Hello,

We are a small limb clinic. We would like you to design a below-elbow hand prosthesis for the right arm, worked by the shoulder harness that our wearers already have, with no battery. We fit about twelve people a year, each made to measure. Most pay for it themselves, so it has to be cheap.

The first wearer lost the forearm about half way. The stump is 78 mm across at the line where the socket should end. It is 70 mm across 55 mm further on, and ends in a round tip 85 mm from that line. To match the other arm, the longest fingertips should lie 390 mm beyond the line, within 10 mm, with 180 mm of that from wrist to fingertip.

The harness has 15 mm straps. It gives 45 to 50 mm of cord travel and at the hardest 200 N of pull, but no daily task should ask for more than 130 N. The housing round its cord is 4 mm across, and bending the elbow must not move the hand.

The hand should hold a full 1.5 kg bottle. It should also pinch with 15 N between the thumb and the first two fingers. The grip should suit odd shapes without the wearer arranging the fingers.

The whole arm should weigh no more than 500 g. Around the forearm it should measure no more than 110 mm across, to go into a jacket sleeve.

It will meet sweat and light rain, and will be dropped from table height, about 1 m. Whatever lies on the skin must come out for washing, and no hard edge may press there. A broken finger should be replaceable at a kitchen table, and any slack in the mechanism must be adjustable while the arm is worn.

Regards

---

**What the shoulder can give**

Two numbers rule this hand: 45 mm of cord and 130 N. Everything between harness and fingertip has to fit inside them.

First, which way should the cord work? If springs close the hand and the cord opens it, the springs must hold the full pinch, and the wearer fights them at every opening. I let the cord close the digits and weak elastic bands open them. The wearer then feels and sets the grip. The price is that nothing locks: a bottle is held only as long as the shoulder pulls.

A pinch of 15 N presses on the finger pads, 41 mm from the middle joints. The tendon there has a lever of about 6.5 mm, so index and middle finger need 15 × 41 / 6.5 = 95 N together. I allow friction to leave 80 per cent along the tendons and 82 per cent along the sheath. A cord tied straight to the fingers would need 95 / 0.8 / 0.82 = 144 N, which is too much before the bands are counted. Over one moving sheave it needs 72 N plus the bands, perhaps 90 to 120 N in all.

Travel doubles in return. I estimate 18 mm of slide to the pinch, so the cord moves 2 × 18 + 3.3 for the thumb, about 40 mm. A threefold purchase would take over 54 mm, which the harness hasn't got. Twofold is the only whole ratio that fits.

**Five digits on one cord**

The cord comes up into the forearm, runs over a sheave in the fingers' slide, under a second in the fixed guide, and ends on the thumb's slide. The fingers get twice its pull and the thumb once. When the thumb has met the object or its stop, the fingers go on closing.

In the fingers' slide swings a whippletree. One line loops through it from index to middle finger, another from ring to little finger. Each pair shares its pull through the loop, and the bar lets one pair lead by (9 + 7.5) × sin 22° = 6 mm. That gives the adapting grip without a lever for each finger.

The hardest pull puts 400 N on each sheave. The V624ZZ ball-bearing pulleys carry 490 N static. Without friction a finger line would see 200 N at most, when one pair takes all the pull; it bears 890 N before its knots.

The thumb is the tightest point. With 15 N about 60 mm from its base joint, it must resist 0.9 N m. Its slide moves 3.3 mm for 25.4°, so the mean lever is 3.3 / 0.443 = 7.4 mm and the tendon carries 122 N. Friction helps here, since the tendon is holding, and about 97 N arrives at the slide. A cord pull of 130 N gives 107 N. That is enough, but only just, and the fingers don't wait for it. They reach 15 N at 90 to 120 N on the cord, where the thumb holds only 11 to 15 N, so they press it back.

**Fingers that bend at the right joint first**

Each finger has two pieces, 28 mm between pins and 46.6 mm from there to the tip. They turn on 4.9 mm snap pins in 5.2 mm holes. The middle joints get 14 oz bands and the knuckles 6.5 oz ones, so a free finger folds at its knuckle before it curls, and I lay out the pinch for that order. The tendon runs under a bridge in each base segment, over rounds of 2 mm radius. As the knuckle bends, its lever grows.

The thumb rests square to the palm and bends toward the gap between index and middle finger. Its slide stops it where their pads meet it.

A bottle of 14.7 N needs 14.7 / 0.8 = 18 N of pressure in all, if the fingertips are dipped in rubber paint with a friction of 0.8. Bare plastic at 0.3 would need 49 N.

**Process and materials**

Twelve arms a year, each a different size, never repay a mould. All the shaped pieces are filament-printed, and each lies so that its main pull runs along the layers where it can. Digits and palm are PLA, which is stiff. Socket, forearm, wrist, pins and mechanism are PETG, which is tougher, suits the snap ends, and stands more heat.

Printing shapes the details. The tendon tunnels in the palm have roofs sloped at 55°, so they need no support where none could be removed. Pins have a flat to lie on. Dowel seats are reamed to 3.97 mm for bought 4 mm dowels.

**Holding on to the limb**

Straps alone could carry the arm, but they would hang its weight on the harness that has to pull the cord. I choose a closed socket with a bought 3 mm silicone liner, whose two lips seal in the bore, and a one-way valve. Arm and bottle weigh about 19 N. Over the bore at the lips, about 80 mm across, that takes 19 / 0.0050 m² = 3.8 kPa of suction. The wall is painted to seal it, and a leak test must show that it holds this. Two slots take the harness straps as well. The liner runs on past the rim and the brim flares away from it, so no hard edge meets the skin.

**A cord that ignores the elbow**

The sheath ends in the guide's foot at one end and in a lug on the back of the socket at the other. The elbow's housing bears in the same lug from below. Sheath thrust and cord tension cancel, so the forearm shell carries only the weight of hand and load, and bending the elbow leaves the cord's length alone.

**Wrist, assembly and service**

The wrist is fixed. Two snap pins hold the palm on the wrist block, and two M3 screws 24 mm behind them draw it flat. A bottle about 100 mm out makes 1.5 N m, or some 63 N on that spacing.

I pin the fingers first, the ring finger before the little one, since its pin passes over the little finger's prong. Then come the bands, the loaded guide under the wrist block, the tendons, the wrist, the cord, the shell and the socket.

A lid on the palm side of the forearm comes off with two screws. Behind it, each slide has a slotted tab under one M3 screw, with 4 mm to take up slack and 1 mm to let out. What the fingers' tab takes up comes off their 26 mm stroke, and leaves twice as much slack in the pull cord. To change a finger, the wearer unties its line at the tip, draws the pin with a 2.2 mm tapping screw in its head, and ties the line again. The little finger must come off before the ring finger, and index and middle finger share one pin.

**Against the brief**

- *Fit and length:* met. The liner leaves 78 mm at the rim and 85 mm of depth. The longest fingertips lie 384 to 392 mm from the slanting rim and 180 mm from the wrist.
- *Across the forearm, 110 mm:* met, about 99 mm over the cord lug.
- *Mass, 500 g:* to be weighed. I estimate about 450 g with the liner if socket, forearm, palm and digits are printed with a light infill; solid throughout, it would pass 500 g.
- *Cord travel:* to be tested. I estimate 40 mm for the pinch, or about 44 mm with stretch, against the 45 mm that is sure. A full fist needs 2 × 24 + 3.3 = 51 mm, so the last curl will be missing even with 50 mm.
- *Pinch of 15 N within 130 N:* missed as drawn. The thumb only just holds it at the full 130 N, and the fingers, with twice the cord's pull, press it back before that. Before any arm goes to a wearer, the thumb's slide needs a catch that locks it at the end of its 3.3 mm and lets go when the cord slackens, and its release after a hard pinch must be tried.
- *Bottle of 1.5 kg:* to be tested. I expect 60 to 70 N on the cord.
- *Hardest pull of 200 N:* to be tested, once the thumb is stronger. I estimate 32 MPa in the split ends of the knuckle pins, against 35 MPa that I allow for printed PETG. As drawn, this is the thinnest strength margin that I have worked out. With the catch, the fingers can press the thumb with 15 + (200 − 90) × 15 / 72 = 38 N, and its tendon then carries 122 × 38 / 15 = 309 N, where a finger's sees 200 N at most. The bar to which it is tied is 5.5 mm wide for that. At a finger's 3.5 mm it would bear 309 / 3.5 = 88 N on each millimetre, where a finger's own bar bears 200 / 3.5 = 57 N; at 5.5 mm it bears 56 N. The thumb's pins are as thick as the knuckle pins and would see at least 32 × 309 / 200 = 49 MPa, which is too much. A thicker printed pin would eat into the 1 mm of wall between its hole and the tendon's groove, so I expect to need steel ones. How they are held, and drawn out at a kitchen table, must be worked out before the catch goes in. The model printed below has neither the catch nor the stronger pins yet.
- *Adapting grip, straps, elbow, washing, soft edge, finger change:* met by the layout. The 15 mm straps have 16 mm slots, and the 4 mm housing a 4.5 mm seat.
- *Adjustment while worn:* open. The tabs tighten the tendons, but 4 mm at the fingers' tab frees 2 × 4 = 8 mm of pull cord, which the travel can't spare. You must tell me whether your harness can take that up while worn; if not, the cord needs an adjuster, which isn't in the model yet.
- *Drop of 1 m:* to be tested.
- *Sweat and rain:* to be tested. The sheaves are plain bearing steel and want grease. The shell's screws are blackened steel, which sweat rusts, and must become stainless. PLA digits must not lie in a hot car.
- *Price:* not costed. There are no tools to pay for, and the rest is stock hardware, except the prosthetic liner and valve. Those need quotes before I can call the arm cheap.

design.py (build123d, millimetres) builds the pieces and their assembly, and ends with product, the parts list, where each made piece names the folder of its shop programs. Its other words: bodies: what moves as one, the first standing still; joins: how the copies of a body hold; joints: a tree, each at 0 in the pose drawn; holds_by: the pair that keeps a setting, or hand, or load; flexible: thin and springy; stops: copies that meet at the end of a range; couples: gears, screws, belts and cables; springs: their two ends; cables: drawn only; order: each copy with the way it comes from, and how far; show: about six seconds of the product at work; stands: false if it is held, hung or bolted down; mounted: what a wall, door or bench holds; in_place: wound, tied or threaded where it sits; carries: the load of its use; yearly: how many are made in a year; spec: the ratings, loads, sizes and flows of such a product; tools: tool points with their payload. Part 1 of 2:

FILE: design.py
"""Printed below-elbow prosthesis, right hand: a harness cord closes the digits through tendons, elastic bands open them."""
import functools
import math

from build123d import *


BASE = (Align.CENTER, Align.CENTER, Align.MIN)
TOP = (Align.CENTER, Align.CENTER, Align.MAX)

# Digits. In a digit's own frame z runs along it, x along its pins, and -y is the gripping side.
KNUCKLES = {"little": (-24, 323.5), "ring": (-8, 332), "middle": (8, 335), "index": (24, 335)}  # x, z
FINGER_PITCH = 16
FINGER_W, FINGER_BASE_L = 15, 28
THUMB_W, THUMB_BASE_L = 18, 25
JOINT_R = 7  # pin to the gripping face, and to the back of the web
BACK = 9.5  # pin to the back of a digit
WEB_W, WEB_CORNER = 6, 4.5
FORK_W, FORK_DEPTH = 6.6, 8.4
LEAN = 7  # of an open finger toward the gripping side
FLEX, THUMB_FLEX = 90, 45
KNUCKLE_STOP, HEEL_STOP, HEEL_SLOPE = 7.4, 8, 18  # pin to the faces that stop a joint from bending back
STOP_PLAY, STOP_START, STOP_END, HEEL_END = 0.04, 2.5, 9, 7.4  # those faces start and end so far behind the pin
PRONG_SHOULDER, PRONG_SHOULDER_R, PRONG_SLOPE_END = (12.1, 6.3), 5, (50, -26)  # y, z: the back of a knuckle
GROOVE_W, GROOVE_FLOOR, PULLEY_R = 2.6, 3.6, 5  # the last two from the pin; the floor rises to a round about the second pin
# The tendon's lever grows from 4.7 to 10.2 at a knuckle; a saddle keeps it between 5.4 and 7.8 at a middle joint, so a pinching finger doesn't claw
NOSE, SADDLE = (-6.8, 10.6), (-6.4, -8)  # y, z of the two rounds that it runs on: from the first pin, and from the second; both lie inside the gripping face, so the collar's bridge is thick where it bears
BEND_R, DIVE_H, SADDLE_FRONT = 2, 1.7, -6.3
COLLAR_END = 11  # from the second pin to where the groove lies open again
RECESS_FLOOR, BAR_T = 2.8, 2.4
FINGER_BAR, THUMB_BAR, WINDOW_W = (17.5, 21), (13, 18.5), 2.6  # where each bar starts and ends; the thumb's is wider, for a tendon that may carry 309 N
POST_D, POST_NEAR, POST_FAR, LANE_END = 3.2, 8.5, 10.5, 15  # hooks for the bands, on the back
POST_LIP, POST_LEAN = 0.5, 0.7
BAND_T = 1.2

# Sections along z: (z, half width, y0, y1, fullness in front, fullness behind)
FINGER_TIP_ROWS = [(-9, 7.3, -7.4, 10, 2.4, 3.2), (2, 7.3, -7.4, 10, 2.4, 3.2), (12, 7.1, -7.3, 10, 2.4, 3), (21, 6.9, -7.2, 9.4, 2.3, 2.2), (27, 6.7, -7.6, 6.6, 2.2, 2.1),
                   (33, 6.4, -10.6, 2.4, 2.2, 2.1), (39, 6, -13.4, -1.8, 2.2, 2.1), (43.3, 4.9, -14.4, -4.9, 2.1, 2.1), (45.7, 3.1, -13.6, -7.5, 2, 2), (46.6, 0.8, -11.6, -10, 2, 2)]
THUMB_TIP_ROWS = [(-9, 8.8, -7.5, 10, 2.6, 2.7), (2, 8.8, -7.5, 10, 2.6, 2.7), (10, 8.6, -7.4, 10, 2.5, 2.5), (18, 8.8, -7.3, 10.2, 2.3, 2.4), (24, 8.5, -7.6, 7.8, 2.2, 2.3),
                  (30.5, 7.6, -10, 3.2, 2.2, 2.2), (37, 6.4, -13.4, -2.6, 2.1, 2.1), (41.5, 4.8, -15.2, -6.4, 2, 2), (43.3, 2.8, -14.6, -9.4, 2, 2), (44, 0.8, -13, -11.4, 2, 2)]
COLLAR_FRONT, COLLAR_BACK, COLLAR_FULL = -7.6, (11.4, 9.2), (2.6, 3)  # its back falls from the first pin to the second

LEAD_IN = 0.4  # chamfer on tenons and the mouths of holes; twice that on spigots

# Snap pins: (hole, length). The play comes off the pin.
SHORT_PIN, THUMB_PIN, LONG_PIN, WRIST_PIN = (5.2, 14.6), (5.2, 17.6), (5.2, 30.6), (6, 18.5)
PIN_PLAY, PIN_FOOT, PIN_HEAD_T, PIN_WING, PIN_END_PLAY, PIN_LEAD_IN = 0.3, 0.6, 1.5, 0.8, 0.15, 0.3
BARB, BARB_L, BARB_LAND, BARB_RAMP, BARB_ROOM = 0.35, 2, 0.5, 0.25, 0.25  # the ramp behind the barbs lets the pin be drawn out
# Splits: (width at the tip, width at the root, length). A digit's pin carries the tendon's pull on its prongs, so its split is only as wide as the barbs need to close
DIGIT_SPLIT, WRIST_SPLIT = (1.1, 0.5, 9.5), (2.5, 2.5, 8.5)  # the first ends inside the web, the second inside the wrist block
DRAW_HOLE = 1.8  # in the head, a quarter of the pin deep: a 2.2 mm tapping screw goes in and draws the pin

# Palm: its slotted face lies at y = 0
PALM_Z = 251.6
PALM_ROWS = [(PALM_Z, -34.2, 32.2, 42, 3.2), (262, -35, 32.1, 41, 3.2), (273, -36.4, 32, 39.5, 3.2), (285, -37.5, 31.8, 37.5, 3.3), (297, -36.9, 31.7, 34, 3.4),
             (309, -34.8, 31.6, 28.5, 3.6), (321, -32.5, 31.5, 22, 3.7), (333, -31.8, 31.4, 18, 3.8), (345, -31.8, 31.4, 17, 3.8)]  # z, x0, x1, back, fullness
PALM_WIDEST, PALM_WALL, PLATE_T = 8, 2.6, 2.6
PALM_FRONT, PALM_FRONT_FULL = -22, 3.5  # its sides curve toward this y until the slotted face cuts them off
HOLLOW_TOP = [(40, 317.5), (0, 317.5), (-12, 311), (-22, 306), (-45, 296)]  # x, z
WEAVE_X, WEAVE_Z, WEAVE_DX, WEAVE_DZ, WEAVE_N = -24.8, 312.3, 6.8, 7.6, 8
WEAVE_W, WEAVE_ACROSS, WEAVE_UP, WEAVE_SHORT, WEAVE_CORNER = 1.9, 6.6, 7.4, 4.4, 0.6
WEAVE_FIRST = [3, 1]  # first column of the two rows under the knuckles
SIDE_HOLES, SIDE_HOLE_Y, SIDE_HOLE_D = (261, 300.5), 7, 2  # z, in the little finger's side
TUNNEL_D, TUNNEL_L, TUNNEL_Y = 2.2, 24, 2.3  # a bell-mouthed tunnel from each knuckle slot points at its fairlead in the wrist
GABLE = 55  # slope of the tunnels' roofs, which print without support

# Thumb: it rests on its stop, square to the palm's face, and bends toward the gap between index and middle finger
THUMB_AT, THUMB_ROLL = (48, KNUCKLE_STOP, 277.5), 57
BOSS_ROWS = [(-27, 12, 22, -26, -20, -23), (-25, 7.5, 23.5, -28, -12.5, -18.5), (-22, 2.5, 24.5, -30, -3.5, -13), (-18, -3.5, 25, -32, 3.6, -8.5), (-13, -7, 24.5, -33, 8.4, -5.5),
             (-7, -9.4, 23, -34, 10.2, -3), (0, -9.8, 21, -34, 10.6, -2), (4, -9.7, 19.5, -34, 10.5, -2), (8, -9.4, 17.5, -34, 10.2, -2)]  # z, x0, x1, y0, y1, y of the widest line; behind the palm's edge
BOSS_FULL, BOSS_SLOT_FRONT = (2.4, 4.5), -10
THUMB_MOUTH, THUMB_TUNNEL_R, THUMB_TUNNEL_D = -6.5, 7, 2.8  # its tendon turns toward the wrist in one arc

# Wrist
ARM_X, ARM_Y = -1, 18.5
WRIST_Z, WRIST_PIN_Z = 228, 241
LUG_R, LUG_IN, LUG_OUT, LUG_PLAY = 9, 27, 33.2, 0.2
LUG_RIB_H, LUG_RIB_IN = 12, 1.2
WRIST_PIN_SINK, BOSS_W = 0.3, 10
BOSS_IN = LUG_OUT - WRIST_PIN_SINK - WRIST_PIN[1] + BARB_L + PIN_END_PLAY  # the face behind which a wrist pin catches
BLOCK_FACE, BLOCK_BEVEL = 21.5, 4.5  # half width of its flat face, depth of the bevels beside it
BLOCK_FOOT = (WRIST_Z, -30.3, 31, -3, 37.6, (3.8, 2.5), 16)
BLOCK_FLOOR, BLOCK_THROAT, BLOCK_FUNNEL_Z, BLOCK_ROOM = 229.6, (46, 14), 237, (46, 24)  # its hollow: a funnel under a plain room
SPIGOT_Z, SPIGOT_PLAY = 215.6, 0.15
SEAM = 0.5  # chamfer where the block's face meets the palm's
WRIST_SCREW_X, WRIST_SCREW_Y, WRIST_SCREW_Z, WRIST_BOSS = 9, 32.8, 232, (9, 11.7, 9.5)  # two screws behind the pins draw the palm onto its seat
STRAND_Y, FAIRLEAD_BACK, FAIRLEAD_TURN = 3.4, 1, 0.13  # a fairlead for each tendon; its top lies further back and toward its finger

# Forearm shell: (z, x of the middle, half width, half depth, fullness)
FOREARM_ROWS = [(86, -1, 38.6, 38.6, 2), (103, -0.6, 38.4, 38.4, 2), (125, 0.3, 37.3, 37, 2), (136, 1, 36.6, 35.6, 2), (147, 1.1, 35, 33.6, 2), (169, 0.2, 31.4, 28.4, 2.1),
                (191, 0, 29.6, 23.2, 2.2), (204, -0.1, 29.3, 20.2, 2.3), (216, -0.1, 29.3, 18.5, 2.3), (229, -0.1, 29.3, 18.5, 2.3)]
SHELL_WALL, LID_T, LID_LAP, LID_PLAY = 3.2, 1.8, 2, 0.15
LID_ROWS = [(100, -17.6, 9.4), (120, -18.2, 11.8), (140, -17.2, 14.3), (161, -15, 15.2), (182, -12.6, 12.6), (196, -11.6, 9.2), (210, -11.7, 6.3), (232, -14.4, 4.3)]  # z, x0, x1
UPPER_SCREW_Z, LOWER_SCREW_RISE = 222.2, 6
UPPER_SCREWS, LOWER_SCREWS = [260, 214, 350, 96], [260, 176, 356, 80]  # degrees round the arm
SCREW_SINK = 1.2

# Socket
SOCKET_Y, SOCKET_TAPER, SOCKET_WALL = 19, 3.9, 4
RIM_R, RIM_Z, RIM_LOW, RIM_TILT, RIM_CHAMFER = 46.2, 20, 16, 5, 0.5  # the rim rises from its lowest point toward the thumb
FLARE = [(-1, 2.8), (0, 2.2), (1.5, 1.5), (4, 0.7), (7, 0.2), (11, -0.4)]  # height over the rim, widening: the brim curves away from the limb
SLANT_Z, SLANT, SLANT_PLAY = 115.5, 18, 0.05
COLLAR_H, COLLAR_WALL = 13, 2.6  # the socket's spigot
CORBEL_H, TROUGH_Z = 8, 89  # under the spigot the wall slopes back to its own thickness, down to the dome
BORE_H, DOME, DOME_WALL = 74, [(35.6, 85), (28.5, 96), (17.5, 107.5), (1, 123.5)], 2.6  # r, z; the dome is closed, so that suction holds the socket on
LINER_T, LINER_CUSHION, LINER_PLAY = 3, 18, 0.2
LINER_CUFF, LINER_EDGE = 20, 1.5  # it runs on so far past the middle of the rim, and thins to this
LIP_Z, LIP_H, LIP_W = (50, 56), 0.8, 2.4  # the liner's sealing lips, drawn as they are before the bore squeezes them
VALVE_Z, VALVE_ANGLE, VALVE_D, VALVE_L, VALVE_SINK, VALVE_PLAY = 66, 55, 10, 3, 0.8, 0.1
VALVE_FLANGE, VALVE_BUTTON = (15, 2.5), (7, 2)  # diameter, height
STRAP_ANGLES, STRAP_RISE, STRAP_SLOT, STRAP_RECESS = (-15, 130), 10, (16, 2), 1.4  # slots for the two 15 mm straps of the harness's inverted Y
INSERT_BOSS, BOSS_ROOT = (3.6, 9.8, 9), 0.4  # radius at the tip and at the root, height; the root lies so far outside the screw's seat

# Pull cord in a lined, spiral-wound sheath
TENDON_D, CORD_D, CORD_HOLE = 0.8, 1.5, 2
SHEATH_D, SHEATH_PLAY, SHEATH_BEND, SHEATH_SLOPE = 4, 0.5, 20, 50
PORT_R = (27, 39)  # the stretch of its slope that passes the socket's wall
LUG_ANGLE, LUG_W, LUG_WALL, LUG_ROOT, LUG_STAND = 107, 10, 4.2, 6.5, 2.5  # two lugs on the back of the socket carry it
RETAINER_Z, RETAINER_H, RETAINER_RAMP = 66, 8, 12
HOUSING_STOP_Z, HOUSING_SEATS = 40, (26, 32)  # the sheath ends in this lug from above, and the housing that crosses the elbow from below
GUIDE_SEAT = 4.5  # where its other end bears, above the foot of the guide

# Tensioner, x from the middle of the wrist
# The cord runs over a sheave in the fingers' slide and under one in the guide, and ends on the thumb's slide: the fingers get twice its pull, the thumb once
PULL = 26  # the pinch takes 18 mm of it and a fist 24; the rest goes to stretch
THUMB_PULL = 3.3  # the slide's stop holds the thumb where index and middle finger meet it
SHEAVE, SHEAVE_RACE, SHEAVE_GROOVE = (4, 13, 6), 6.9, (4, 1.2)  # V624ZZ: bore, outside, width; its inner ring; width and depth of its groove
CORD_R, SHEAVE_ROOM, SHEAVE_PLAY = 6.2, 7.5, 0.4  # to the middle of the cord, and to the wall that keeps it in the groove
RACE_SHOULDER = 6.6  # across: the inner ring stops on it as the dowel is pressed through, and the outer ring stays clear of the wall
TENSION_Y, FINGER_X = 17.5, -8
CORD_X, RETURN_X, THUMB_X = (FINGER_X + k * CORD_R for k in (-1, 2, 3))
SLIDES = {"finger": dict(x=FINGER_X, pull=PULL), "thumb": dict(x=THUMB_X, pull=THUMB_PULL)}
SLIDE_W, SLIDE_FRONT, SLIDE_BACK, SLIDE_PLAY = 12, 10.4, 23.8, 0.25
WINDOW_T, WINDOW_H, SHEAVE_Z, CORD_NOTCH = SHEAVE[2] + 2 * SHEAVE_PLAY, 14.5, 186, 1.8
DOWEL, DOWEL_SEAT_D, DOWEL_SINK, DOWEL_PLAY, KNOCK_OUT = (4, 14), 3.97, 0.2, 0.3, 2  # its seats are reamed to 5/32 in
WHIPPLE_Z, WHIPPLE_W, WHIPPLE_T, WHIPPLE_END, WHIPPLE_SWING = 203.5, 10, 6, 3.2, 22  # it lets one pair lead by 6 mm; on its stop, the pair that is held gets all the pull
WHIPPLE_ARMS = (-9, 7.5)  # ring and little finger; index and middle finger, which lead because they oppose the thumb
EYE_D, EYE_DROP, EYE_ROUND = 2.4, 1, 1.2
# Each slide has a slotted tab under a screw that faces the lid: the fingers' rest stop, and the thumb's wedge
TAB_W, TAB_PLAY, TAB_END, TAB_RIDGE = 8, 0.2, 5, (2, 1.5)
TAKE_UP, LET_OUT, CLAMP_Z, INSERT_SINK = 4, 1, 174.7, 0.3
REST_T, REST_RIB = 2.5, 1.5
WEDGE_FRONT, WEDGE_T, WEDGE_SLOPE, WEDGE_HEEL, WEDGE_EYE_Z = 15, 4.6, 5, 2.5, 190.5  # a flat heel lets it slide down its slope without digging in
THUMB_SLIDE_FRONT, THUMB_SLIDE_TOP, SPINE_FRONT, KNOT_LUG = 16, 182, 21, (13.5, 7)  # the lug: its front and its height
DOVETAIL_NECK, DOVETAIL_W, DOVETAIL_T, DOVETAIL_LANDS = 8.4, 11.2, 2.8, (0.9, 0.5)  # the lands blunt the lip and the foot
GUIDE_X, GUIDE_WALLS, GUIDE_T, GUIDE_FRONT, GUIDE_CORNERS = (-23.6, 21.6), (2.8, 4.4), 5.8, 10.8, (1.8, 5.8, 4.1)  # the corners that clear the shell
FOOT_Z, FOOT_WALL, RETURN_DROP, TENON_W, TENON_H, TENON_Y = (136.5, 144.5), 2, 7, 2.8, 3, (13, 21)
GUIDE_SCREW = ((FINGER_X + THUMB_X) / 2, 27)

# Screws and inserts
SHELL_SCREW, SHELL_INSERT = (2.5, 6, 4.7, 1.4), (3.5, 4)  # thread, length, head, its height; outside, length
TENSIONER_SCREW, TENSIONER_INSERT, TENSIONER_WASHER, TAB_SLOT = (3, 10, 5.7, 1.65), (4, 5.7), (9, 3.2, 0.8), 3.4
WRIST_INSERT, WRIST_SCREW, WRIST_HOLES = (4, 5.7), (3, 25, 5.5), (3.4, 6)
GUIDE_SCREW_SIZE, GUIDE_HOLES, GUIDE_PILOT = (2.9, 19, 5.5), (2.4, 3.4, 6.5), 20.5  # thread, length, head; pilot, clearance, counterbore; from the head to the end of the pilot


def sin(a):
    return math.sin(math.radians(a))


def cos(a):
    return math.cos(math.radians(a))


def tan(a):
    return math.tan(math.radians(a))


# Frames
KNUCKLE = {name: Pos(x, JOINT_R, z) for name, (x, z) in KNUCKLES.items()}
FINGER_BASE = {name: at * Rot(LEAN, 0, 0) for name, at in KNUCKLE.items()}
FINGER_TIP = {name: at * Pos(0, 0, FINGER_BASE_L) for name, at in FINGER_BASE.items()}
THUMB_BASE = Pos(THUMB_AT) * Rot(90, 0, 0) * Rot(0, 0, 180 + THUMB_ROLL)
THUMB_TIP = THUMB_BASE * Pos(0, 0, THUMB_BASE_L)
TURNED, FLIPPED = Rot(0, 0, 180), Rot(180, 0, 0)
KNUCKLE_PINS = {name: KNUCKLE[name] * TURNED for name in ("little", "ring")}
LONG_PIN_AT = KNUCKLE["index"] * Pos(-FINGER_PITCH / 2, 0, 0)
WRIST_PINS = [Pos(ARM_X, LUG_R, WRIST_PIN_Z) * Rot(0, 0, a) * Pos(LUG_OUT - WRIST_PIN_SINK - WRIST_PIN[1] / 2, 0, 0) for a in (0, 180)]
SLANT_PLANE = Plane((0, 0, SLANT_Z), x_dir=(cos(SLANT), 0, sin(SLANT)), z_dir=(-sin(SLANT), 0, cos(SLANT)))
SOCKET_AXIS = Pos(ARM_X, SOCKET_Y, 0)
RIM = SOCKET_AXIS * Pos(0, 0, RIM_Z) * Rot(0, -RIM_TILT, 0)
WRIST = Pos(ARM_X, 0, 0)
WRIST_SCREWS = [WRIST * Pos(side * WRIST_SCREW_X, WRIST_SCREW_Y, 0) for side in (-1, 1)]
GUIDE_Y = SLIDE_BACK + SLIDE_PLAY
LANES = {name: WRIST * Pos(s["x"], 0, 0) for name, s in SLIDES.items()}
FACING = Rot(90, 0, 0)  # z toward the lid
WHIPPLE_AT = LANES["finger"] * Pos(0, TENSION_Y, WHIPPLE_Z) * FACING
SHEAVES = {"finger": LANES["finger"] * Pos(0, TENSION_Y, SHEAVE_Z) * FACING, "return": WRIST * Pos(RETURN_X, TENSION_Y, FOOT_Z[1] - RETURN_DROP) * FACING}
DOWEL_FLOOR = GUIDE_FRONT + DOWEL_SINK + DOWEL[1]  # the y on which all three dowels stop
DOWEL_DROP = Pos(0, 0, TENSION_Y - DOWEL_FLOOR)
CLAMPS = {"finger": Pos(0, SLIDE_FRONT - REST_T, CLAMP_Z) * FACING, "thumb": Pos(0, WEDGE_FRONT, CLAMP_Z) * FACING}  # on the tab's face
CLAMP_INSERTS = {name: CLAMPS[name] * Pos(0, 0, -tab - INSERT_SINK) for name, tab in (("finger", REST_T), ("thumb", WEDGE_T))}
SEAT = WRIST * Pos(CORD_X, TENSION_Y, FOOT_Z[0])
# Each tendon: the x of the eye that it comes to, and whether it comes to its front or its back
STRANDS = {name: (ARM_X + x, side) for name, x, side in [
    ("little", FINGER_X + WHIPPLE_ARMS[0], 1), ("ring", FINGER_X + WHIPPLE_ARMS[0], -1),
    ("middle", FINGER_X + WHIPPLE_ARMS[1], 1), ("index", FINGER_X + WHIPPLE_ARMS[1], -1), ("thumb", THUMB_X, 0)]}


def point(frame, x=0, y=0, z=0):
    return [round(v, 3) for v in (frame * Pos(x, y, z)).position]


def way(frame, x=0, y=0, z=0):
    return [round(v, 4) for v in ((frame * Pos(x, y, z)).position - frame.position).normalized()]


# Sculpted bodies
def outline(row, angle):
    """A point of the section (z, x0, x1, y0, y1, fullness[, y of its widest line]); fullness 2 is an ellipse, or (front, back)."""
    z, x0, x1, y0, y1, full = row[:6]
    mid = row[6] if len(row) > 6 else (y0 + y1) / 2
    back = sin(angle) > 0
    n = full[back] if isinstance(full, tuple) else full
    r = (abs(cos(angle)) ** n + abs(sin(angle)) ** n) ** (-1 / n)
    return Vector((x0 + x1) / 2 + (x1 - x0) / 2 * r * cos(angle), mid + (y1 - mid if back else mid - y0) * r * sin(angle), z)


def between(rows, z):
    """The row at z, on curves that pass through the given rows and never overshoot them."""
    rates = [[(v - u) / (b[0] - a[0]) for u, v in zip(a, b)] for a, b in zip(rows, rows[1:])]
    slopes = [rates[0], *([2 * p * q / (p + q) if p * q > 0 else 0 for p, q in zip(a, b)] for a, b in zip(rates, rates[1:])), rates[-1]]
    k = max(i for i in range(len(rows) - 1) if i == 0 or rows[i][0] <= z)
    h = rows[k + 1][0] - rows[k][0]
    t = (z - rows[k][0]) / h
    return (z, *[(1 + 2 * t) * (1 - t) ** 2 * a + t * (1 - t) ** 2 * h * p + t * t * (3 - 2 * t) * b + t * t * (t - 1) * h * q
                 for a, b, p, q in zip(rows[k], rows[k + 1], slopes[k], slopes[k + 1])][1:])


def skin(rows, points=32):
    """A smooth solid through the sections."""
    angles = [270 + 360 * k / points for k in range(points)]
    return Solid.make_loft([Wire([Edge.make_spline([outline(row, a) for a in angles], periodic=True, parameters=list(range(points + 1)))]) for row in rows])


def forearm_row(z, inset=0):
    _, x, a, b, full = between(FOREARM_ROWS, z)
    return (z, x - a + inset, x + a - inset, ARM_Y - b + inset, ARM_Y + b - inset, full)


@functools.cache
def forearm_skin(inset=0):
    z0, z1 = FOREARM_ROWS[0][0], FOREARM_ROWS[-1][0]
    return skin([forearm_row(z0 - inset / 2 + (z1 - z0 + inset) * k / 17, inset) for k in range(18)])


def palm_row(row, inset=0):
    z, x0, x1, back, full = row
    return (z, x0 + inset, x1 - inset, PALM_FRONT, back - inset, (PALM_FRONT_FULL, full), PALM_WIDEST)


def shell_screw_at(z, angle):
    """The seat of a screw's head on the forearm; z of the frame points outward."""
    row = forearm_row(z)
    out = (outline(row, angle + 1) - outline(row, angle - 1)).cross(Vector(0, 0, 1)).normalized()
    return Location(Plane(outline(row, angle) - out * SCREW_SINK, x_dir=(0, 0, 1), z_dir=out))


UPPER_SEATS = [shell_screw_at(UPPER_SCREW_Z, a) for a in UPPER_SCREWS]
LOWER_SEATS = [shell_screw_at(SLANT_Z + LOWER_SCREW_RISE + outline(forearm_row(SLANT_Z), a).X * tan(SLANT), a) for a in LOWER_SCREWS]
INSERT_DROP = Pos(0, 0, SCREW_SINK - SHELL_WALL - SPIGOT_PLAY - 0.1)


# Features that several pieces share
def block(x, y, z):
    """A box between the given limits."""
    return Solid.make_box(x[1] - x[0], y[1] - y[0], z[1] - z[0], Plane((x[0], y[0], z[0])))


def rod(a, b, d):
    a, b = Vector(a), Vector(b)
    return Solid.make_cylinder(d / 2, (b - a).length, Plane(a, z_dir=b - a))


def cut(*tools):
    add(list(tools), mode=Mode.SUBTRACT)


def bell_tunnel(a, b, d, far_r=0):
    """A tendon's tunnel from a to b. It opens in a bell at a, and in one of far_r at b."""
    length, r, over = (b - a).length, d / 2, 0.8
    with BuildPart() as way_through:
        with BuildSketch(Plane.XZ):
            with BuildLine():
                Polyline((0, length + over), (0, -over), (r + BEND_R, -over), (r + BEND_R, 0))
                RadiusArc((r + BEND_R, 0), (r, BEND_R), BEND_R)
                Line((r, BEND_R), (r, length - far_r))
                if far_r:
                    RadiusArc((r, length - far_r), (r + far_r, length), far_r)
                Polyline((r + far_r, length), (r + far_r, length + over), (0, length + over))
            make_face()
        revolve(axis=Axis.Z)
    return Location(Plane(a, z_dir=b - a)) * way_through.part


def gable(r):
    """The corners of a roof over a bore of radius r."""
    return (0, 0), (r * sin(GABLE), r * cos(GABLE)), (0, r / cos(GABLE)), (-r * sin(GABLE), r * cos(GABLE))


def gabled_tunnel(a, b, d):
    """A bell-mouthed tunnel that lies flat while it is printed, with its roof toward +y."""
    along, r = (b - a).normalized(), d / 2 + 0.05
    with BuildPart() as way_through:
        for run, size in ((-0.7, r + BEND_R), (0, r + BEND_R), (BEND_R, r), ((b - a).length + 0.7, r)):
            with BuildSketch(Plane(a + along * run, x_dir=Vector(0, 1, 0).cross(along), z_dir=along)):
                Polygon(*gable(size), align=None)
        loft(ruled=True)
        add(bell_tunnel(a, b, d))
    return way_through.part


def pin_seat(pin, entry=3, window=False):
    """The room of a snap pin along x: its hole, the keyed pocket of its head at +x, and the pocket in which its barbs open."""
    hole, length = pin
    head, barb = length / 2 - PIN_HEAD_T, -length / 2 + BARB_L + PIN_END_PLAY
    wide, room = hole / 2 + PIN_WING, hole / 2 + BARB + BARB_ROOM
    with BuildPart() as seat:
        add(rod((barb, 0, 0), (head, 0, 0), hole))
        add(block((head, length / 2 + entry), (-wide, wide), (-hole / 2 - 0.1, hole / 2 + 0.1)))
        if window:
            add(block((-length / 2 - 0.2, barb), (-JOINT_R - 1, room), (-hole / 2 - 0.3, hole / 2 + 0.3)))
        else:
            add(rod((-length / 2 - 2, 0, 0), (barb, 0, 0), 2 * room))
    return seat.part


def band_post(z, lip):
    """A post on the back of a joint; its lip leans along z and keeps the band on."""
    with BuildPart() as post:
        with BuildSketch(Plane.XZ.offset(1 - JOINT_R)):
            with Locations((0, z)):
                Circle(POST_D / 2)
        extrude(amount=-1 - BAND_T)
        with BuildSketch(Plane.XZ.offset(-JOINT_R - BAND_T)):
            with Locations((0, z)):
                Circle(POST_D / 2)
        with BuildSketch(Plane.XZ.offset(-BACK)):
            with Locations((0, z + POST_LEAN * lip)):
                Circle(POST_D / 2 + POST_LIP)
        loft()
    return post.part


def prong_profile(x0, x1, length):
    """What a knuckle keeps, seen along its pin: flat in front, round on top, with a land behind on which the collar stops."""
    with BuildPart() as prong:
        with BuildSketch(Plane.YZ.offset(x0)):
            with BuildLine():
                Polyline(PRONG_SLOPE_END, (PRONG_SLOPE_END[0], -length), (-JOINT_R, -length), (-JOINT_R, 0))
                RadiusArc((-JOINT_R, 0), (0, JOINT_R), JOINT_R)
                Polyline((0, JOINT_R), (STOP_START, KNUCKLE_STOP), (STOP_END, KNUCKLE_STOP))
                RadiusArc((STOP_END, KNUCKLE_STOP), PRONG_SHOULDER, PRONG_SHOULDER_R)
                Line(PRONG_SHOULDER, PRONG_SLOPE_END)
            make_face()
        extrude(amount=x1 - x0)
    return prong.part


def fork(sign, front=-JOINT_R - 1):
    """The slot for a web and the lane of its band, which run from the pin toward sign * z."""
    with BuildPart() as slot:
        add(block((-FORK_W / 2, FORK_W / 2), (front, 30), sorted((-sign * 12, sign * FORK_DEPTH))))
        add(block((-FORK_W / 2, FORK_W / 2), (JOINT_R, 30), sorted((0, sign * LANE_END))))
    return slot.part


# Pieces
def dive(length):
    """The centres of the two rounds in a base's groove, the slope between them, and the slope at which the floor climbs to the second pin."""
    nose, saddle = Vector(NOSE), Vector(SADDLE[0], length + SADDLE[1])
    climb = math.atan2(-SADDLE[1], -SADDLE[0]) - math.acos((BEND_R + DIVE_H + PULLEY_R) / math.hypot(*SADDLE))
    return nose, saddle, math.degrees(math.atan2(saddle.X - nose.X, saddle.Y - nose.Y)), math.degrees(climb)


def digit_base(width, length, lean):
    nose, saddle, slope, climb = dive(length)
    pin, up = Vector(0, length), Vector(cos(climb), sin(climb))
    with BuildPart() as base:
        # Collar, between the two faces that stop the joints; a land on its front meets the palm's face when the knuckle is fully bent
        add(skin([(z, -width / 2, width / 2, COLLAR_FRONT, back, COLLAR_FULL) for z, back in zip((0, length), COLLAR_BACK)]))
        split(bisect_by=Plane(Rot(-lean, 0, 0) * Pos(0, 0, JOINT_R + STOP_PLAY)), keep=Keep.TOP)
        cut(Rot(-lean, 0, 0) * block((-width, width), (-STOP_START, 2 * BACK), (0, KNUCKLE_STOP + STOP_PLAY)))
        split(bisect_by=Plane(Pos(0, 0, length) * Rot(HEEL_SLOPE, 0, 0) * Pos(0, 0, -HEEL_STOP - STOP_PLAY)), keep=Keep.BOTTOM)
        split(bisect_by=Plane.XZ.offset(JOINT_R), keep=Keep.BOTTOM)
        cut(block((-FORK_W / 2, FORK_W / 2), (JOINT_R, 12), (0, length)))
        # Web: round at the back, where the bands wrap it
        with BuildSketch(Plane.YZ) as web:
            with Locations((0, length / 2)):
                Rectangle(2 * JOINT_R, length + 2 * JOINT_R)
            fillet(web.vertices().group_by(Axis.X)[0], WEB_CORNER)
            fillet(web.vertices().group_by(Axis.X)[-1], JOINT_R)
        extrude(amount=WEB_W / 2, both=True)
        # Tendon groove, which the collar bridges
        with BuildSketch(Plane.YZ):
            with Locations((-GROOVE_FLOOR, length / 2)):
                Rectangle(JOINT_R, length + 2 * FORK_DEPTH, align=(Align.MAX, Align.CENTER))
            with Locations((nose + saddle) / 2):
                SlotCenterToCenter((saddle - nose).length, 2 * (BEND_R + DIVE_H), rotation=90 - slope)
            Polygon(saddle, saddle + up * (BEND_R + DIVE_H), pin - up * PULLEY_R, pin, (saddle.X, length), align=None)
            with Locations(pin):
                Circle(PULLEY_R, mode=Mode.SUBTRACT)
            with Locations((nose + saddle) / 2):
                SlotCenterToCenter((saddle - nose).length, 2 * BEND_R, rotation=90 - slope, mode=Mode.SUBTRACT)
            Polygon(nose, saddle, (nose.X, saddle.Y), align=None, mode=Mode.SUBTRACT)
            with Locations((SADDLE_FRONT, length - COLLAR_END)):
                Rectangle(JOINT_R, COLLAR_END, align=(Align.MAX, Align.MIN))
        extrude(amount=GROOVE_W / 2, both=True, mode=Mode.SUBTRACT)
        cut(*[rod((-WEB_W, 0, z), (WEB_W, 0, z), SHORT_PIN[0]) for z in (0, length)])
        chamfer([edge for edge in base.edges().filter_by(GeomType.CIRCLE) if abs(edge.radius - SHORT_PIN[0] / 2) < 0.01], PIN_LEAD_IN)
        add([band_post(POST_NEAR, 1), band_post(length - POST_NEAR, -1)])
    return base.part


def digit_tip(rows, bar, pin, pin_turn):
    near, far = bar
    def heel(along, out):
        return along * cos(HEEL_SLOPE) + out * sin(HEEL_SLOPE), along * sin(HEEL_SLOPE) - out * cos(HEEL_SLOPE)

    with BuildPart() as tip:
        steps = [rows[0][0] + (rows[-4][0] - rows[0][0]) * k / 11 for k in range(11)]
        add(skin([(z, -half, half, y0, y1, (front, back)) for z, half, y0, y1, front, back in [*(between(rows, z) for z in steps), *rows[-4:]]], 24))
        # Side view: round cheeks, a heel behind, flats on the back and along the recess
        with BuildSketch(Plane.YZ):
            with BuildLine():
                Polyline(heel(0, JOINT_R), heel(STOP_START, HEEL_STOP), heel(HEEL_END, HEEL_STOP), (BACK, 60), (-20, 60), (-20, far + 1), (-JOINT_R, far + 1), (-JOINT_R, 0))
                RadiusArc((-JOINT_R, 0), heel(0, JOINT_R), -JOINT_R)
            make_face()
        extrude(amount=12, both=True, mode=Mode.INTERSECT)
        cut(fork(1))
        # Recess, with the bar round which the tendon is tied
        inner = (-FORK_W / 2, FORK_W / 2)
        cut(block(inner, (-9, -RECESS_FLOOR), (0, near)), block(inner, (BAR_T - JOINT_R, -RECESS_FLOOR), (0, far)),
            block(inner, (-9, -RECESS_FLOOR), (far, far + WINDOW_W)))
        cut(pin_turn * pin_seat(pin))
        add(band_post(POST_FAR, 1))
    return tip.part


def make_finger_base():
    return digit_base(FINGER_W, FINGER_BASE_L, LEAN)


def make_thumb_base():
    return digit_base(THUMB_W, THUMB_BASE_L, 0)


def make_finger_tip():
    return digit_tip(FINGER_TIP_ROWS, FINGER_BAR, SHORT_PIN, Pos())


def make_thumb_tip():
    return digit_tip(THUMB_TIP_ROWS, THUMB_BAR, THUMB_PIN, TURNED)


def snap_pin(hole, length, slit):
    """Along x: a keyed head at +x, a split and barbed end at -x, and a flat to lie on when printed."""
    r, (mouth, root, deep) = (hole - PIN_PLAY) / 2, slit
    with BuildPart() as pin:
        with BuildSketch(Plane.YZ.offset(BARB_L - length / 2)):
            Circle(r)
        extrude(amount=length - BARB_L - PIN_HEAD_T)
        with BuildSketch(Plane.YZ.offset(length / 2)):
            Rectangle(2 * (r + PIN_WING), 2 * r + 0.2)
        extrude(amount=-PIN_HEAD_T)
        neck, barb, nose = (r - 0.02, r - 0.05), (hole / 2 + BARB, r - 0.05), (r - 0.15, r - 0.3)
        for x, radii in ((BARB_L, neck), (BARB_L - BARB_RAMP, barb), (BARB_L - BARB_RAMP - BARB_LAND, barb), (0, nose)):
            with BuildSketch(Plane.YZ.offset(x - length / 2)):
                Ellipse(*radii)
        loft(ruled=True)
        with BuildSketch(Plane((-length / 2, 0, 0))):
            Polygon((0, mouth / 2), (0, -mouth / 2), (deep - root / 2, -root / 2), (deep - root / 2, root / 2), align=None)
            with Locations((deep - root / 2, 0)):
                Circle(root / 2)
        extrude(amount=hole, both=True, mode=Mode.SUBTRACT)
        cut(rod((length / 4, 0, 0), (length / 2, 0, 0), DRAW_HOLE))
        split(bisect_by=Plane.XY.offset(-math.sqrt(r ** 2 - (mouth / 2 + PIN_FOOT) ** 2)), keep=Keep.TOP)
    return pin.part


def make_short_pin():
    return snap_pin(*SHORT_PIN, DIGIT_SPLIT)


def make_thumb_pin():
    return snap_pin(*THUMB_PIN, DIGIT_SPLIT)


def make_long_pin():
    return snap_pin(*LONG_PIN, DIGIT_SPLIT)


def make_wrist_pin():
    return snap_pin(*WRIST_PIN, WRIST_SPLIT)


def fairlead(name):
    # The top and the bottom of a tendon's way through the wrist block
    x, side = STRANDS[name]
    bottom = Vector(x, TENSION_Y + side * STRAND_Y, SPIGOT_Z)
    turn = (KNUCKLES[name][0] - x) * FAIRLEAD_TURN if name in KNUCKLES else 0
    return bottom + Vector(turn, FAIRLEAD_BACK, BLOCK_FLOOR - SPIGOT_Z), bottom


def tunnel(name):
    # The ends of a finger's tunnel, from the floor of its knuckle slot into the hollow of the palm
    x, z = KNUCKLES[name]
    mouth = Vector(x, TUNNEL_Y, z - FORK_DEPTH)
    return mouth, mouth + (fairlead(name)[0] - mouth).normalized() * TUNNEL_L


@functools.cache
def thumb_way():
    # The mouth of the thumb's tunnel, its arc, and the straight from there to the fairlead
    mouth, inward, goal = Vector(point(THUMB_BASE, 0, THUMB_MOUTH, -FORK_DEPTH)), Vector(way(THUMB_BASE, z=-1)), fairlead("thumb")[0]
    start = mouth + inward * BEND_R
    across = (goal - start - inward * (goal - start).dot(inward)).normalized()
    centre = start + across * THUMB_TUNNEL_R
    reach = goal - centre
    turn = math.degrees(math.atan2(reach.dot(across), reach.dot(inward)) + math.asin(THUMB_TUNNEL_R / reach.length))
    end = centre + (inward * sin(turn) - across * cos(turn)) * THUMB_TUNNEL_R
    return mouth, Edge.make_tangent_arc(start, inward, end), Edge.make_line(end, goal)


def thumb_tunnel():
    # The tendon lies on the round floor, on the inside of the arc; the outside is gabled
    mouth, arc, straight = thumb_way()
    outward, r = (arc @ 0 - arc.arc_center).normalized(), THUMB_TUNNEL_D / 2
    with BuildPart() as bore:
        with BuildSketch(Plane(mouth, x_dir=outward, z_dir=outward.cross(arc % 0))):
            with BuildLine():
                Polyline((r - 0.05, BEND_R), (0, BEND_R), (0, -1), (r + BEND_R, -1), (r + BEND_R, 0))
                RadiusArc((r + BEND_R, 0), (r - 0.05, BEND_R), BEND_R + 0.1)
            make_face()
        revolve(axis=Axis(mouth, arc % 0))
        with BuildSketch(Plane(mouth - arc % 0 / 2, x_dir=outward.cross(arc % 0), z_dir=arc % 0)):
            with BuildLine():
                _, right, ridge, left = gable(r)
                Polyline(right, ridge, left)
                ThreePointArc(left, (0, -r), right)
            make_face()
        sweep(path=Wire([Edge.make_line(mouth - arc % 0 / 2, arc @ 0), arc, straight]))
    return bore.part


def make_palm():
    with BuildPart() as prongs:  # in front of them, a shelf on which the thumb's collar stops
        add(prong_profile(-12, 34, 45))
        add(block((-12, 34), (-35, -JOINT_R), (-45, 0)))
    with BuildPart() as boss:
        add(skin([(*row[:5], BOSS_FULL, row[5]) for row in BOSS_ROWS]))
        add(prongs.part, mode=Mode.INTERSECT)
    with BuildPart() as lanes:
        for name, (x, z) in KNUCKLES.items():
            add(KNUCKLE[name] * prong_profile(-FINGER_PITCH / 2 - 10 * (name == "little"), FINGER_PITCH / 2 + 10 * (name == "index"), z - PALM_Z + 5))
    with BuildPart() as hollow:
        add(skin([palm_row((row[0] - (row is PALM_ROWS[0]), *row[1:]), PALM_WALL) for row in PALM_ROWS[:-1]]))
        with BuildSketch(Plane.XZ.offset(-PLATE_T)):
            Polygon(*HOLLOW_TOP, (HOLLOW_TOP[-1][0], WRIST_Z), (HOLLOW_TOP[0][0], WRIST_Z), align=None)
        extrude(amount=-50, mode=Mode.INTERSECT)
    with BuildPart() as palm:
        add(skin([palm_row(row) for row in PALM_ROWS]))
        add(lanes.part, mode=Mode.INTERSECT)
        add(THUMB_BASE * boss.part)
        cut(hollow.part)
        with Locations(*[at * Pos(0, -WRIST_BOSS[0] / 2, PALM_Z) for at in WRIST_SCREWS]):  # bosses for the wrist screws
            Box(*WRIST_BOSS, align=(Align.CENTER, Align.MIN, Align.MIN))
        with Locations(*[at * Pos(0, 0, PALM_Z) for at in WRIST_SCREWS]):
            Cylinder(WRIST_INSERT[0] / 2, WRIST_INSERT[1] + 1.3, align=BASE, mode=Mode.SUBTRACT)
        # Wrist lugs
        for side in (-1, 1):
            with BuildSketch(Plane.YZ.offset(ARM_X + side * LUG_IN)):
                with BuildLine():
                    Polyline((0, WRIST_PIN_Z), (0, PALM_Z), (2 * LUG_R, PALM_Z), (2 * LUG_R, WRIST_PIN_Z))
                    ThreePointArc((2 * LUG_R, WRIST_PIN_Z), (LUG_R, WRIST_PIN_Z - LUG_R), (0, WRIST_PIN_Z))
                make_face()
            extrude(amount=side * (LUG_OUT - LUG_IN - LUG_PLAY))
            with BuildSketch(Plane.XZ.offset(-1)):  # rib that carries the lug into the wall
                Polygon(*[(ARM_X + side * x, PALM_Z + z) for x, z in [(LUG_IN, 0), (LUG_OUT - LUG_RIB_IN, 0), (LUG_OUT - LUG_RIB_IN, LUG_RIB_H)][::side]], align=None)
            extrude(amount=1 - 2 * LUG_R)
        cut(*[at * pin_seat(WRIST_PIN) for at in WRIST_PINS])
        # Knuckles; the ring finger's pin comes in over the little finger's prongs
        cut(*[at * fork(-1) for at in KNUCKLE.values()], THUMB_BASE * fork(-1, BOSS_SLOT_FRONT))
        add([at * band_post(-POST_FAR, -1) for at in [*KNUCKLE.values(), THUMB_BASE]])
        cut(KNUCKLE_PINS["little"] * FLIPPED * pin_seat(SHORT_PIN, window=True), KNUCKLE_PINS["ring"] * FLIPPED * pin_seat(SHORT_PIN, 20, True),
            LONG_PIN_AT * pin_seat(LONG_PIN, window=True), THUMB_BASE * TURNED * FLIPPED * pin_seat(THUMB_PIN, window=True))
        cut(*[gabled_tunnel(*tunnel(name), TUNNEL_D) for name in KNUCKLES], thumb_tunnel())
        cut(*[rod((-40, SIDE_HOLE_Y, z), (-29, SIDE_HOLE_Y, z), SIDE_HOLE_D) for z in SIDE_HOLES])
        # Woven slots
        with BuildSketch(Plane.XZ):
            for row in range(WEAVE_N):
                first = WEAVE_FIRST[row] if row < len(WEAVE_FIRST) else 0
                for column in range(first, WEAVE_N):
                    x, z, short = WEAVE_X + column * WEAVE_DX, WEAVE_Z - row * WEAVE_DZ, column == first > 0
                    if (row + column) % 2:
                        with Locations((x, z - short * (WEAVE_UP - WEAVE_SHORT) / 2)):
                            RectangleRounded(WEAVE_W, WEAVE_SHORT if short else WEAVE_UP, WEAVE_CORNER)
                    else:
                        with Locations((x + short * (WEAVE_ACROSS - WEAVE_SHORT) / 2, z)):
                            RectangleRounded(WEAVE_SHORT if short else WEAVE_ACROSS, WEAVE_W, WEAVE_CORNER)
        extrude(amount=-PLATE_T, mode=Mode.SUBTRACT)
    return palm.part


def insert_holes(seats):
    with Locations(*[at * INSERT_DROP * Pos(0, 0, 1) for at in seats]):
        Cylinder(SHELL_INSERT[0] / 2, SHELL_INSERT[1] + 1.7, align=TOP, mode=Mode.SUBTRACT)


def screw_holes(seats):
    with Locations(*seats):
        Cylinder(SHELL_SCREW[2] / 2 + 0.15, 4, align=BASE, mode=Mode.SUBTRACT)
        Cylinder(SHELL_SCREW[0] / 2 + 0.2, 4, align=TOP, mode=Mode.SUBTRACT)


def tenon(play):
    # Two tenons on the guide's head, which locate it under the wrist block
    left, right, z = FINGER_X + DOVETAIL_W / 2 + 1, THUMB_X - DOVETAIL_W / 2 - 1, (SPIGOT_Z, SPIGOT_Z + TENON_H + play)
    return [WRIST * block((x0 - play, x1 + play), (y0 - play, y1 + play), z)
            for x0, x1, y0, y1 in ((left, right, GUIDE_Y, GUIDE_Y + GUIDE_T), (GUIDE_X[1] - GUIDE_WALLS[1], GUIDE_X[1] - GUIDE_WALLS[1] + TENON_W, *TENON_Y))]


GUIDE_SCREW_AT = WRIST * Pos(*GUIDE_SCREW, BLOCK_FLOOR - 2)


def make_wrist_block():
    with BuildPart() as spigot:
        add(forearm_skin(SHELL_WALL + SPIGOT_PLAY))
        split(bisect_by=Plane.XY.offset(SPIGOT_Z), keep=Keep.TOP)
        chamfer(spigot.faces().sort_by(Axis.Z)[0].edges(), 2 * LEAD_IN)
    with BuildPart() as wrist:
        top = palm_row(PALM_ROWS[0])
        add(skin([BLOCK_FOOT, (WRIST_PIN_Z, *top[1:3], -14, top[4] - 0.8, (3.5, 3), 12), top]))
        split(bisect_by=Plane.XZ, keep=Keep.BOTTOM)
        add(spigot.part)
        with BuildSketch(Plane.YZ.offset(ARM_X)):
            Polygon((0, PALM_Z - SEAM), (SEAM, PALM_Z), (0, PALM_Z), align=None)
        extrude(amount=LUG_IN, both=True, mode=Mode.SUBTRACT)
        # Pockets for the palm's lugs, with a bevel beside each
        for side in (-1, 1):
            inner, back = LUG_IN - LUG_PLAY, 2 * LUG_R + LUG_PLAY
            with BuildSketch(Plane.XY.offset(WRIST_PIN_Z - LUG_R - LUG_PLAY)):
                Polygon(*[(ARM_X + side * x, y) for x, y in [(BLOCK_FACE, 0), (BLOCK_FACE, -1), (40, -1), (40, back), (inner, back), (inner, BLOCK_BEVEL)][::side]], align=None)
            extrude(amount=25, mode=Mode.SUBTRACT)
        # Hollow, in which the tendons gather
        with BuildSketch(Plane.XY.offset(BLOCK_FLOOR)):
            with Locations((ARM_X, TENSION_Y + FAIRLEAD_BACK)):
                RectangleRounded(*BLOCK_THROAT, 2)
        with BuildSketch(Plane.XY.offset(BLOCK_FUNNEL_Z)) as mouth:
            with Locations((ARM_X, TENSION_Y)):
                RectangleRounded(*BLOCK_ROOM, 2)
        loft(mode=Mode.SUBTRACT)
        extrude(mouth.sketch, amount=PALM_Z - BLOCK_FUNNEL_Z + 1, mode=Mode.SUBTRACT)
        for side in (-1, 1):  # bosses behind which the wrist pins catch
            add(WRIST * block(sorted((side * BOSS_IN, side * (BLOCK_ROOM[0] / 2 + 1))), (LUG_R - BOSS_W / 2, LUG_R + BOSS_W / 2), (WRIST_PIN_Z - 10, PALM_Z)))
        cut(*[at * pin_seat(WRIST_PIN) for at in WRIST_PINS])
        for name in STRANDS:
            cut(bell_tunnel(*fairlead(name), TUNNEL_D, 1))
        straight = thumb_way()[2]
        cut(rod(straight @ 0, straight @ 0.85, 2 * THUMB_TUNNEL_D))  # lets the thumb's tendon past the corner
        cut(*tenon(SPIGOT_PLAY))
        with Locations(GUIDE_SCREW_AT):
            Cylinder(GUIDE_HOLES[1] / 2, 12, align=TOP, mode=Mode.SUBTRACT)
            Cylinder(GUIDE_HOLES[2] / 2, 25, align=BASE, mode=Mode.SUBTRACT)
        with Locations(*[at * Pos(0, 0, WRIST_SCREW_Z) for at in WRIST_SCREWS]):
            Cylinder(WRIST_HOLES[0] / 2, 25, align=BASE, mode=Mode.SUBTRACT)
            Cylinder(WRIST_HOLES[1] / 2, 20, align=TOP, mode=Mode.SUBTRACT)
        insert_holes(UPPER_SEATS)
    return wrist.part


def lid_outline(grow):
    """The lid seen from the front, drawn through the front wall."""
    with BuildPart() as prism:
        with BuildSketch(Plane.XZ.offset(-ARM_Y)):
            with BuildLine():
                left = Spline(*[(x0 - grow, z) for z, x0, _ in LID_ROWS])
                right = Spline(*[(x1 + grow, z) for z, _, x1 in LID_ROWS])
                Line(left @ 0, right @ 0)
                Line(left @ 1, right @ 1)
            make_face()
        extrude(amount=50)
    return prism.part

@functools.cache
def forearm_tube():
    with BuildPart() as tube:
        add(forearm_skin())
        cut(forearm_skin(SHELL_WALL))
        split(bisect_by=Plane.XY.offset(WRIST_Z), keep=Keep.BOTTOM)
        split(bisect_by=SLANT_PLANE, keep=Keep.TOP)
    return tube.part


def make_forearm_shell():
    with BuildPart() as rebate:  # the lid's edges lie in it
        add(lid_outline(LID_PLAY))
        cut(forearm_skin(LID_T + LID_PLAY))
    with BuildPart() as shell:
        add(forearm_tube())
        cut(lid_outline(-LID_LAP), rebate.part)
        screw_holes(UPPER_SEATS[1:] + LOWER_SEATS[1:])
    return shell.part


def make_forearm_lid():
    with BuildPart() as step:
        add(forearm_skin(LID_T))
        cut(lid_outline(-LID_LAP - LID_PLAY))
    with BuildPart() as lid:
        add(forearm_tube())
        add(lid_outline(0), mode=Mode.INTERSECT)
        cut(step.part)
        screw_holes([UPPER_SEATS[0], LOWER_SEATS[0]])
    return lid.part


def socket_r(z, inset=0):
    return RIM_R - (z - RIM_Z) * tan(SOCKET_TAPER) - inset


def limb_room(grow=0):
    # The bore and dome that take the limb
    with BuildPart() as room:
        with BuildSketch(Plane.XZ):
            with BuildLine():
                start = (socket_r(BORE_H, SOCKET_WALL) + grow, BORE_H)
                dome = Spline(start, *[(r + grow * (1 - k / 8), z + grow * (k + 2) / 5) for k, (r, z) in enumerate(DOME)])
                Polyline(start, (socket_r(RIM_LOW - 1, SOCKET_WALL) + grow, RIM_LOW - 1), (0, RIM_LOW - 1), (0, (dome @ 1).Y), dome @ 1)
            make_face()
        revolve(axis=Axis.Z)
    return SOCKET_AXIS * room.part


def socket_wall_at(z, angle):
    """A place on the socket's outside; z of the frame points outward, y up the wall."""
    return SOCKET_AXIS * Rot(0, 0, angle + 90) * Pos(0, -socket_r(z), z) * Rot(90 - SOCKET_TAPER, 0, 0)


# The sheath leaves its seat in the guide, bends back, and slopes down over the dome and out through the socket's wall
SLOPE = Vector(0, sin(SHEATH_SLOPE), -cos(SHEATH_SLOPE))
SHEATH_BOW = SEAT.position + Vector(0, 1 - cos(SHEATH_SLOPE), -sin(SHEATH_SLOPE)) * SHEATH_BEND
PORT = [SHEATH_BOW + SLOPE * ((SOCKET_Y + r - SHEATH_BOW.Y) / SLOPE.Y) for r in PORT_R]
RETAINER, HOUSING_STOP = (SOCKET_AXIS * Rot(0, 0, LUG_ANGLE - 90) * Pos(0, socket_r(z) + LUG_STAND, 0) for z in (RETAINER_Z, RIM_Z))
VALVE_AT = socket_wall_at(VALVE_Z, VALVE_ANGLE) * Pos(0, 0, -VALVE_SINK)


def sheath_lug(z0, z1, ramp):
    # On the back of the socket, about the sheath's line
    with BuildPart() as lug:
        with BuildSketch(Plane.YZ) as side:
            Polygon((-LUG_ROOT, z0 - ramp), (LUG_WALL, z0), (LUG_WALL, z1), (-LUG_ROOT, z1), align=None)
            fillet(side.vertices().group_by(Axis.X)[-1], 1.5)
        extrude(amount=LUG_W / 2, both=True)
    return lug.part


def make_socket():
    bore = SHEATH_D + SHEATH_PLAY
    with BuildPart() as collar:
        add(forearm_skin(SHELL_WALL + SPIGOT_PLAY))
        cut(forearm_skin(SHELL_WALL + SPIGOT_PLAY + COLLAR_WALL))
        split(bisect_by=SLANT_PLANE.offset(-SLANT_PLAY), keep=Keep.TOP)
        split(bisect_by=SLANT_PLANE.offset(COLLAR_H), keep=Keep.BOTTOM)
        chamfer(collar.faces().sort_by(Axis.Z)[-1].edges(), 2 * LEAD_IN)
    with BuildPart() as outside:
        add(forearm_skin(-SHELL_WALL))
        cut(forearm_skin(SHELL_WALL + COLLAR_WALL - 2 * LEAD_IN))
        split(bisect_by=SLANT_PLANE.offset(-1), keep=Keep.TOP)
    with BuildPart() as bosses:  # one for each insert; their roots lie in the spigot's wall, and in the corbel below it
        with Locations(*[at * Pos(0, 0, BOSS_ROOT) for at in LOWER_SEATS]):
            Cone(*INSERT_BOSS, rotation=(0, 0, 90), align=TOP)
        split(bisect_by=SLANT_PLANE.offset(COLLAR_H - 1), keep=Keep.BOTTOM)
        cut(outside.part)
    with BuildPart() as trough:
        for z, tilt, inset in ((TROUGH_Z, 0, SOCKET_WALL), (SLANT_Z - CORBEL_H, SLANT, SOCKET_WALL), (SLANT_Z, SLANT, SOCKET_WALL + CORBEL_H / 2 + 1)):
            with BuildSketch(Plane(SOCKET_AXIS * Pos(-socket_r(z) * tan(tilt) * tan(SOCKET_TAPER), 0, z) * Rot(0, -tilt, 0))):
                Ellipse(socket_r(z, inset) / cos(tilt), socket_r(z, inset))
        loft(ruled=True)
        add(forearm_skin(SHELL_WALL + SPIGOT_PLAY + COLLAR_WALL))
    with BuildPart() as socket:
        low, high = RIM_LOW - 1, SLANT_Z + RIM_R / 2
        with Locations(SOCKET_AXIS * Pos(0, 0, low)):
            Cone(socket_r(low), socket_r(high), high - low, rotation=(0, 0, 60), align=BASE)
        add([RETAINER * sheath_lug(RETAINER_Z, RETAINER_Z + RETAINER_H, RETAINER_RAMP), HOUSING_STOP * sheath_lug(RIM_LOW, HOUSING_STOP_Z, 0)])
        split(bisect_by=SLANT_PLANE.offset(-SLANT_PLAY), keep=Keep.BOTTOM)
        cut(trough.part)
        add(limb_room(DOME_WALL))
        add(collar.part)
        add(bosses.part)
        split(bisect_by=Plane(RIM), keep=Keep.TOP)
        cut(limb_room())
        insert_holes(LOWER_SEATS)
        with Locations(VALVE_AT):
            Cylinder(VALVE_FLANGE[0] / 2 + 0.2, 2, align=BASE, mode=Mode.SUBTRACT)
            Cylinder((VALVE_D + VALVE_PLAY) / 2, SOCKET_WALL + 1, align=TOP, mode=Mode.SUBTRACT)
    with BuildPart() as on_its_rim:
        add(RIM.inverse() * socket.part)
        chamfer(on_its_rim.faces().sort_by(Axis.Z)[0].outer_wire().edges(), RIM_CHAMFER)
        # Flared brim
        for high, wider in FLARE:
            r = socket_r(RIM_Z + high, SOCKET_WALL) + wider
            with BuildSketch(Plane.XY.offset(high)):
                with Locations(((high - r * tan(SOCKET_TAPER)) * tan(RIM_TILT), 0)):
                    Ellipse(r / cos(RIM_TILT), r)
        loft(mode=Mode.SUBTRACT)
        # The sheath's way: the port, the retainer, and the two seats of the stop, between which only the cord passes
        cut(RIM.inverse() * rod(PORT[0] - SLOPE, PORT[1] + SLOPE * 3, SHEATH_D + 2 * SHEATH_PLAY))
        for at, z0, z1, d in ((RETAINER, RETAINER_Z - RETAINER_RAMP, RETAINER_Z + RETAINER_H, bore), (HOUSING_STOP, RIM_LOW, HOUSING_SEATS[0], bore),
                              (HOUSING_STOP, *HOUSING_SEATS, CORD_HOLE), (HOUSING_STOP, HOUSING_SEATS[1], HOUSING_STOP_Z, bore)):
            cut(RIM.inverse() * at * rod((0, 0, z0), (0, 0, z1), d))
        # Strap slots, below the liner's lips and gabled to print; the strap's end comes back down a recess inside
        for angle in STRAP_ANGLES:
            at = RIM.inverse() * socket_wall_at(RIM_Z + RIM_R * cos(angle) * tan(RIM_TILT) + STRAP_RISE, angle)
            with BuildSketch(Plane(at)) as slot:
                half, high = STRAP_SLOT[0] / 2, STRAP_SLOT[1]
                Polygon((-half, 0), (half, 0), (half, high), (0, high + half), (-half, high), align=None)
                fillet(slot.vertices(), 1)
            extrude(amount=-SOCKET_WALL - 2, mode=Mode.SUBTRACT)
            with Locations(at * Pos(0, 1, STRAP_RECESS - SOCKET_WALL - 0.4)):
                Box(STRAP_SLOT[0] - 0.6, 2 * STRAP_RISE, 3, align=(Align.CENTER, Align.MAX, Align.MAX), mode=Mode.SUBTRACT)
    return on_its_rim.part


def dovetail(x, z0, z1, play=0):
    neck, wide = DOVETAIL_NECK / 2, DOVETAIL_W / 2
    flank = [(neck, 0), (neck, DOVETAIL_LANDS[0]), (wide, DOVETAIL_T - DOVETAIL_LANDS[1]), (wide, DOVETAIL_T)]
    with BuildPart() as foot:
        with BuildSketch(Plane((x, SLIDE_BACK, z0))):
            Polygon(*flank, *[(-u, v) for u, v in reversed(flank)], align=None)
            if play:
                offset(amount=play, kind=Kind.INTERSECTION)
        extrude(amount=z1 - z0)
    return foot.part


def dowel_window(at, shape, shoulder=False):
    # Room for what turns on a dowel; the dowel's reamed, blind seat from the front; and a small hole behind, through which it is driven out
    with BuildPart() as room:
        extrude(shape, amount=WINDOW_T / 2, both=True)
        if shoulder:
            with Locations((0, 0, -WINDOW_T / 2)):
                Cone(RACE_SHOULDER / 2 + SHEAVE_PLAY, RACE_SHOULDER / 2, SHEAVE_PLAY, align=BASE, mode=Mode.SUBTRACT)
        with Locations(DOWEL_DROP):
            Cylinder(DOWEL_SEAT_D / 2, DOWEL[1] + REST_T, align=BASE)
            Cylinder(KNOCK_OUT / 2, GUIDE_T, align=TOP)
    return at * room.part


def make_tensioner_guide():
    # A channel under the wrist block, whose walls take the cord's thrust: a greased dovetail for each slide, and a foot that stops them
    (left, right), back, centre = GUIDE_X, GUIDE_Y + GUIDE_T, SHEAVES["return"]
    with BuildSketch() as pocket:
        Circle(SHEAVE_ROOM)
        Rectangle(2 * SHEAVE_ROOM, RETURN_DROP + 1, align=(Align.CENTER, Align.MIN))
    with BuildPart() as guide:
        with BuildSketch(Plane(WRIST * Pos(0, 0, FOOT_Z[0]))):
            nose, heel, corner = GUIDE_CORNERS
            Polygon((left + nose, GUIDE_FRONT), (right, GUIDE_FRONT), (right, back - corner), (right - corner, back),
                    (left + heel, back), (left, back - heel), (left, GUIDE_FRONT + nose), align=None)
        extrude(amount=SPIGOT_Z - FOOT_Z[0])
        cut(WRIST * block((left + GUIDE_WALLS[0], right - GUIDE_WALLS[1]), (GUIDE_FRONT, GUIDE_Y), (FOOT_Z[1], SPIGOT_Z)))
        # Housing of the return sheave, which drops in from above
        with BuildSketch(Plane(centre).offset(TENSION_Y - GUIDE_FRONT)):
            Circle(SHEAVE_ROOM + FOOT_WALL)
            Rectangle(3 * SHEAVE_ROOM, 2 * SHEAVE_ROOM, align=(Align.CENTER, Align.MIN), mode=Mode.SUBTRACT)
        extrude(amount=GUIDE_FRONT - back)
        cut(dowel_window(centre, pocket.sketch, shoulder=True))
        add(tenon(0))
        chamfer([edge for face in guide.faces().group_by(Axis.Z)[-1] for edge in face.edges()], LEAD_IN)
        cut(*[WRIST * dovetail(slide["x"], FOOT_Z[1], SPIGOT_Z, SLIDE_PLAY) for slide in SLIDES.values()])
        with Locations(SEAT):
            Cylinder((SHEATH_D + SHEATH_PLAY) / 2, GUIDE_SEAT, align=BASE, mode=Mode.SUBTRACT)
            Cylinder(CORD_HOLE / 2, FOOT_Z[1] - FOOT_Z[0], align=BASE, mode=Mode.SUBTRACT)
        chamfer([edge for edge in guide.edges().filter_by(GeomType.CIRCLE) if abs(edge.radius - CORD_HOLE / 2) < 0.01 and abs(edge.arc_center.Z - FOOT_Z[1]) < 0.01
                 or abs(edge.radius - DOWEL_SEAT_D / 2) < 0.01 and abs(edge.arc_center.Y - GUIDE_FRONT) < 0.01], LEAD_IN)
        with Locations(GUIDE_SCREW_AT):
            Cylinder(GUIDE_HOLES[0] / 2, GUIDE_PILOT, align=TOP, mode=Mode.SUBTRACT)
    return guide.part
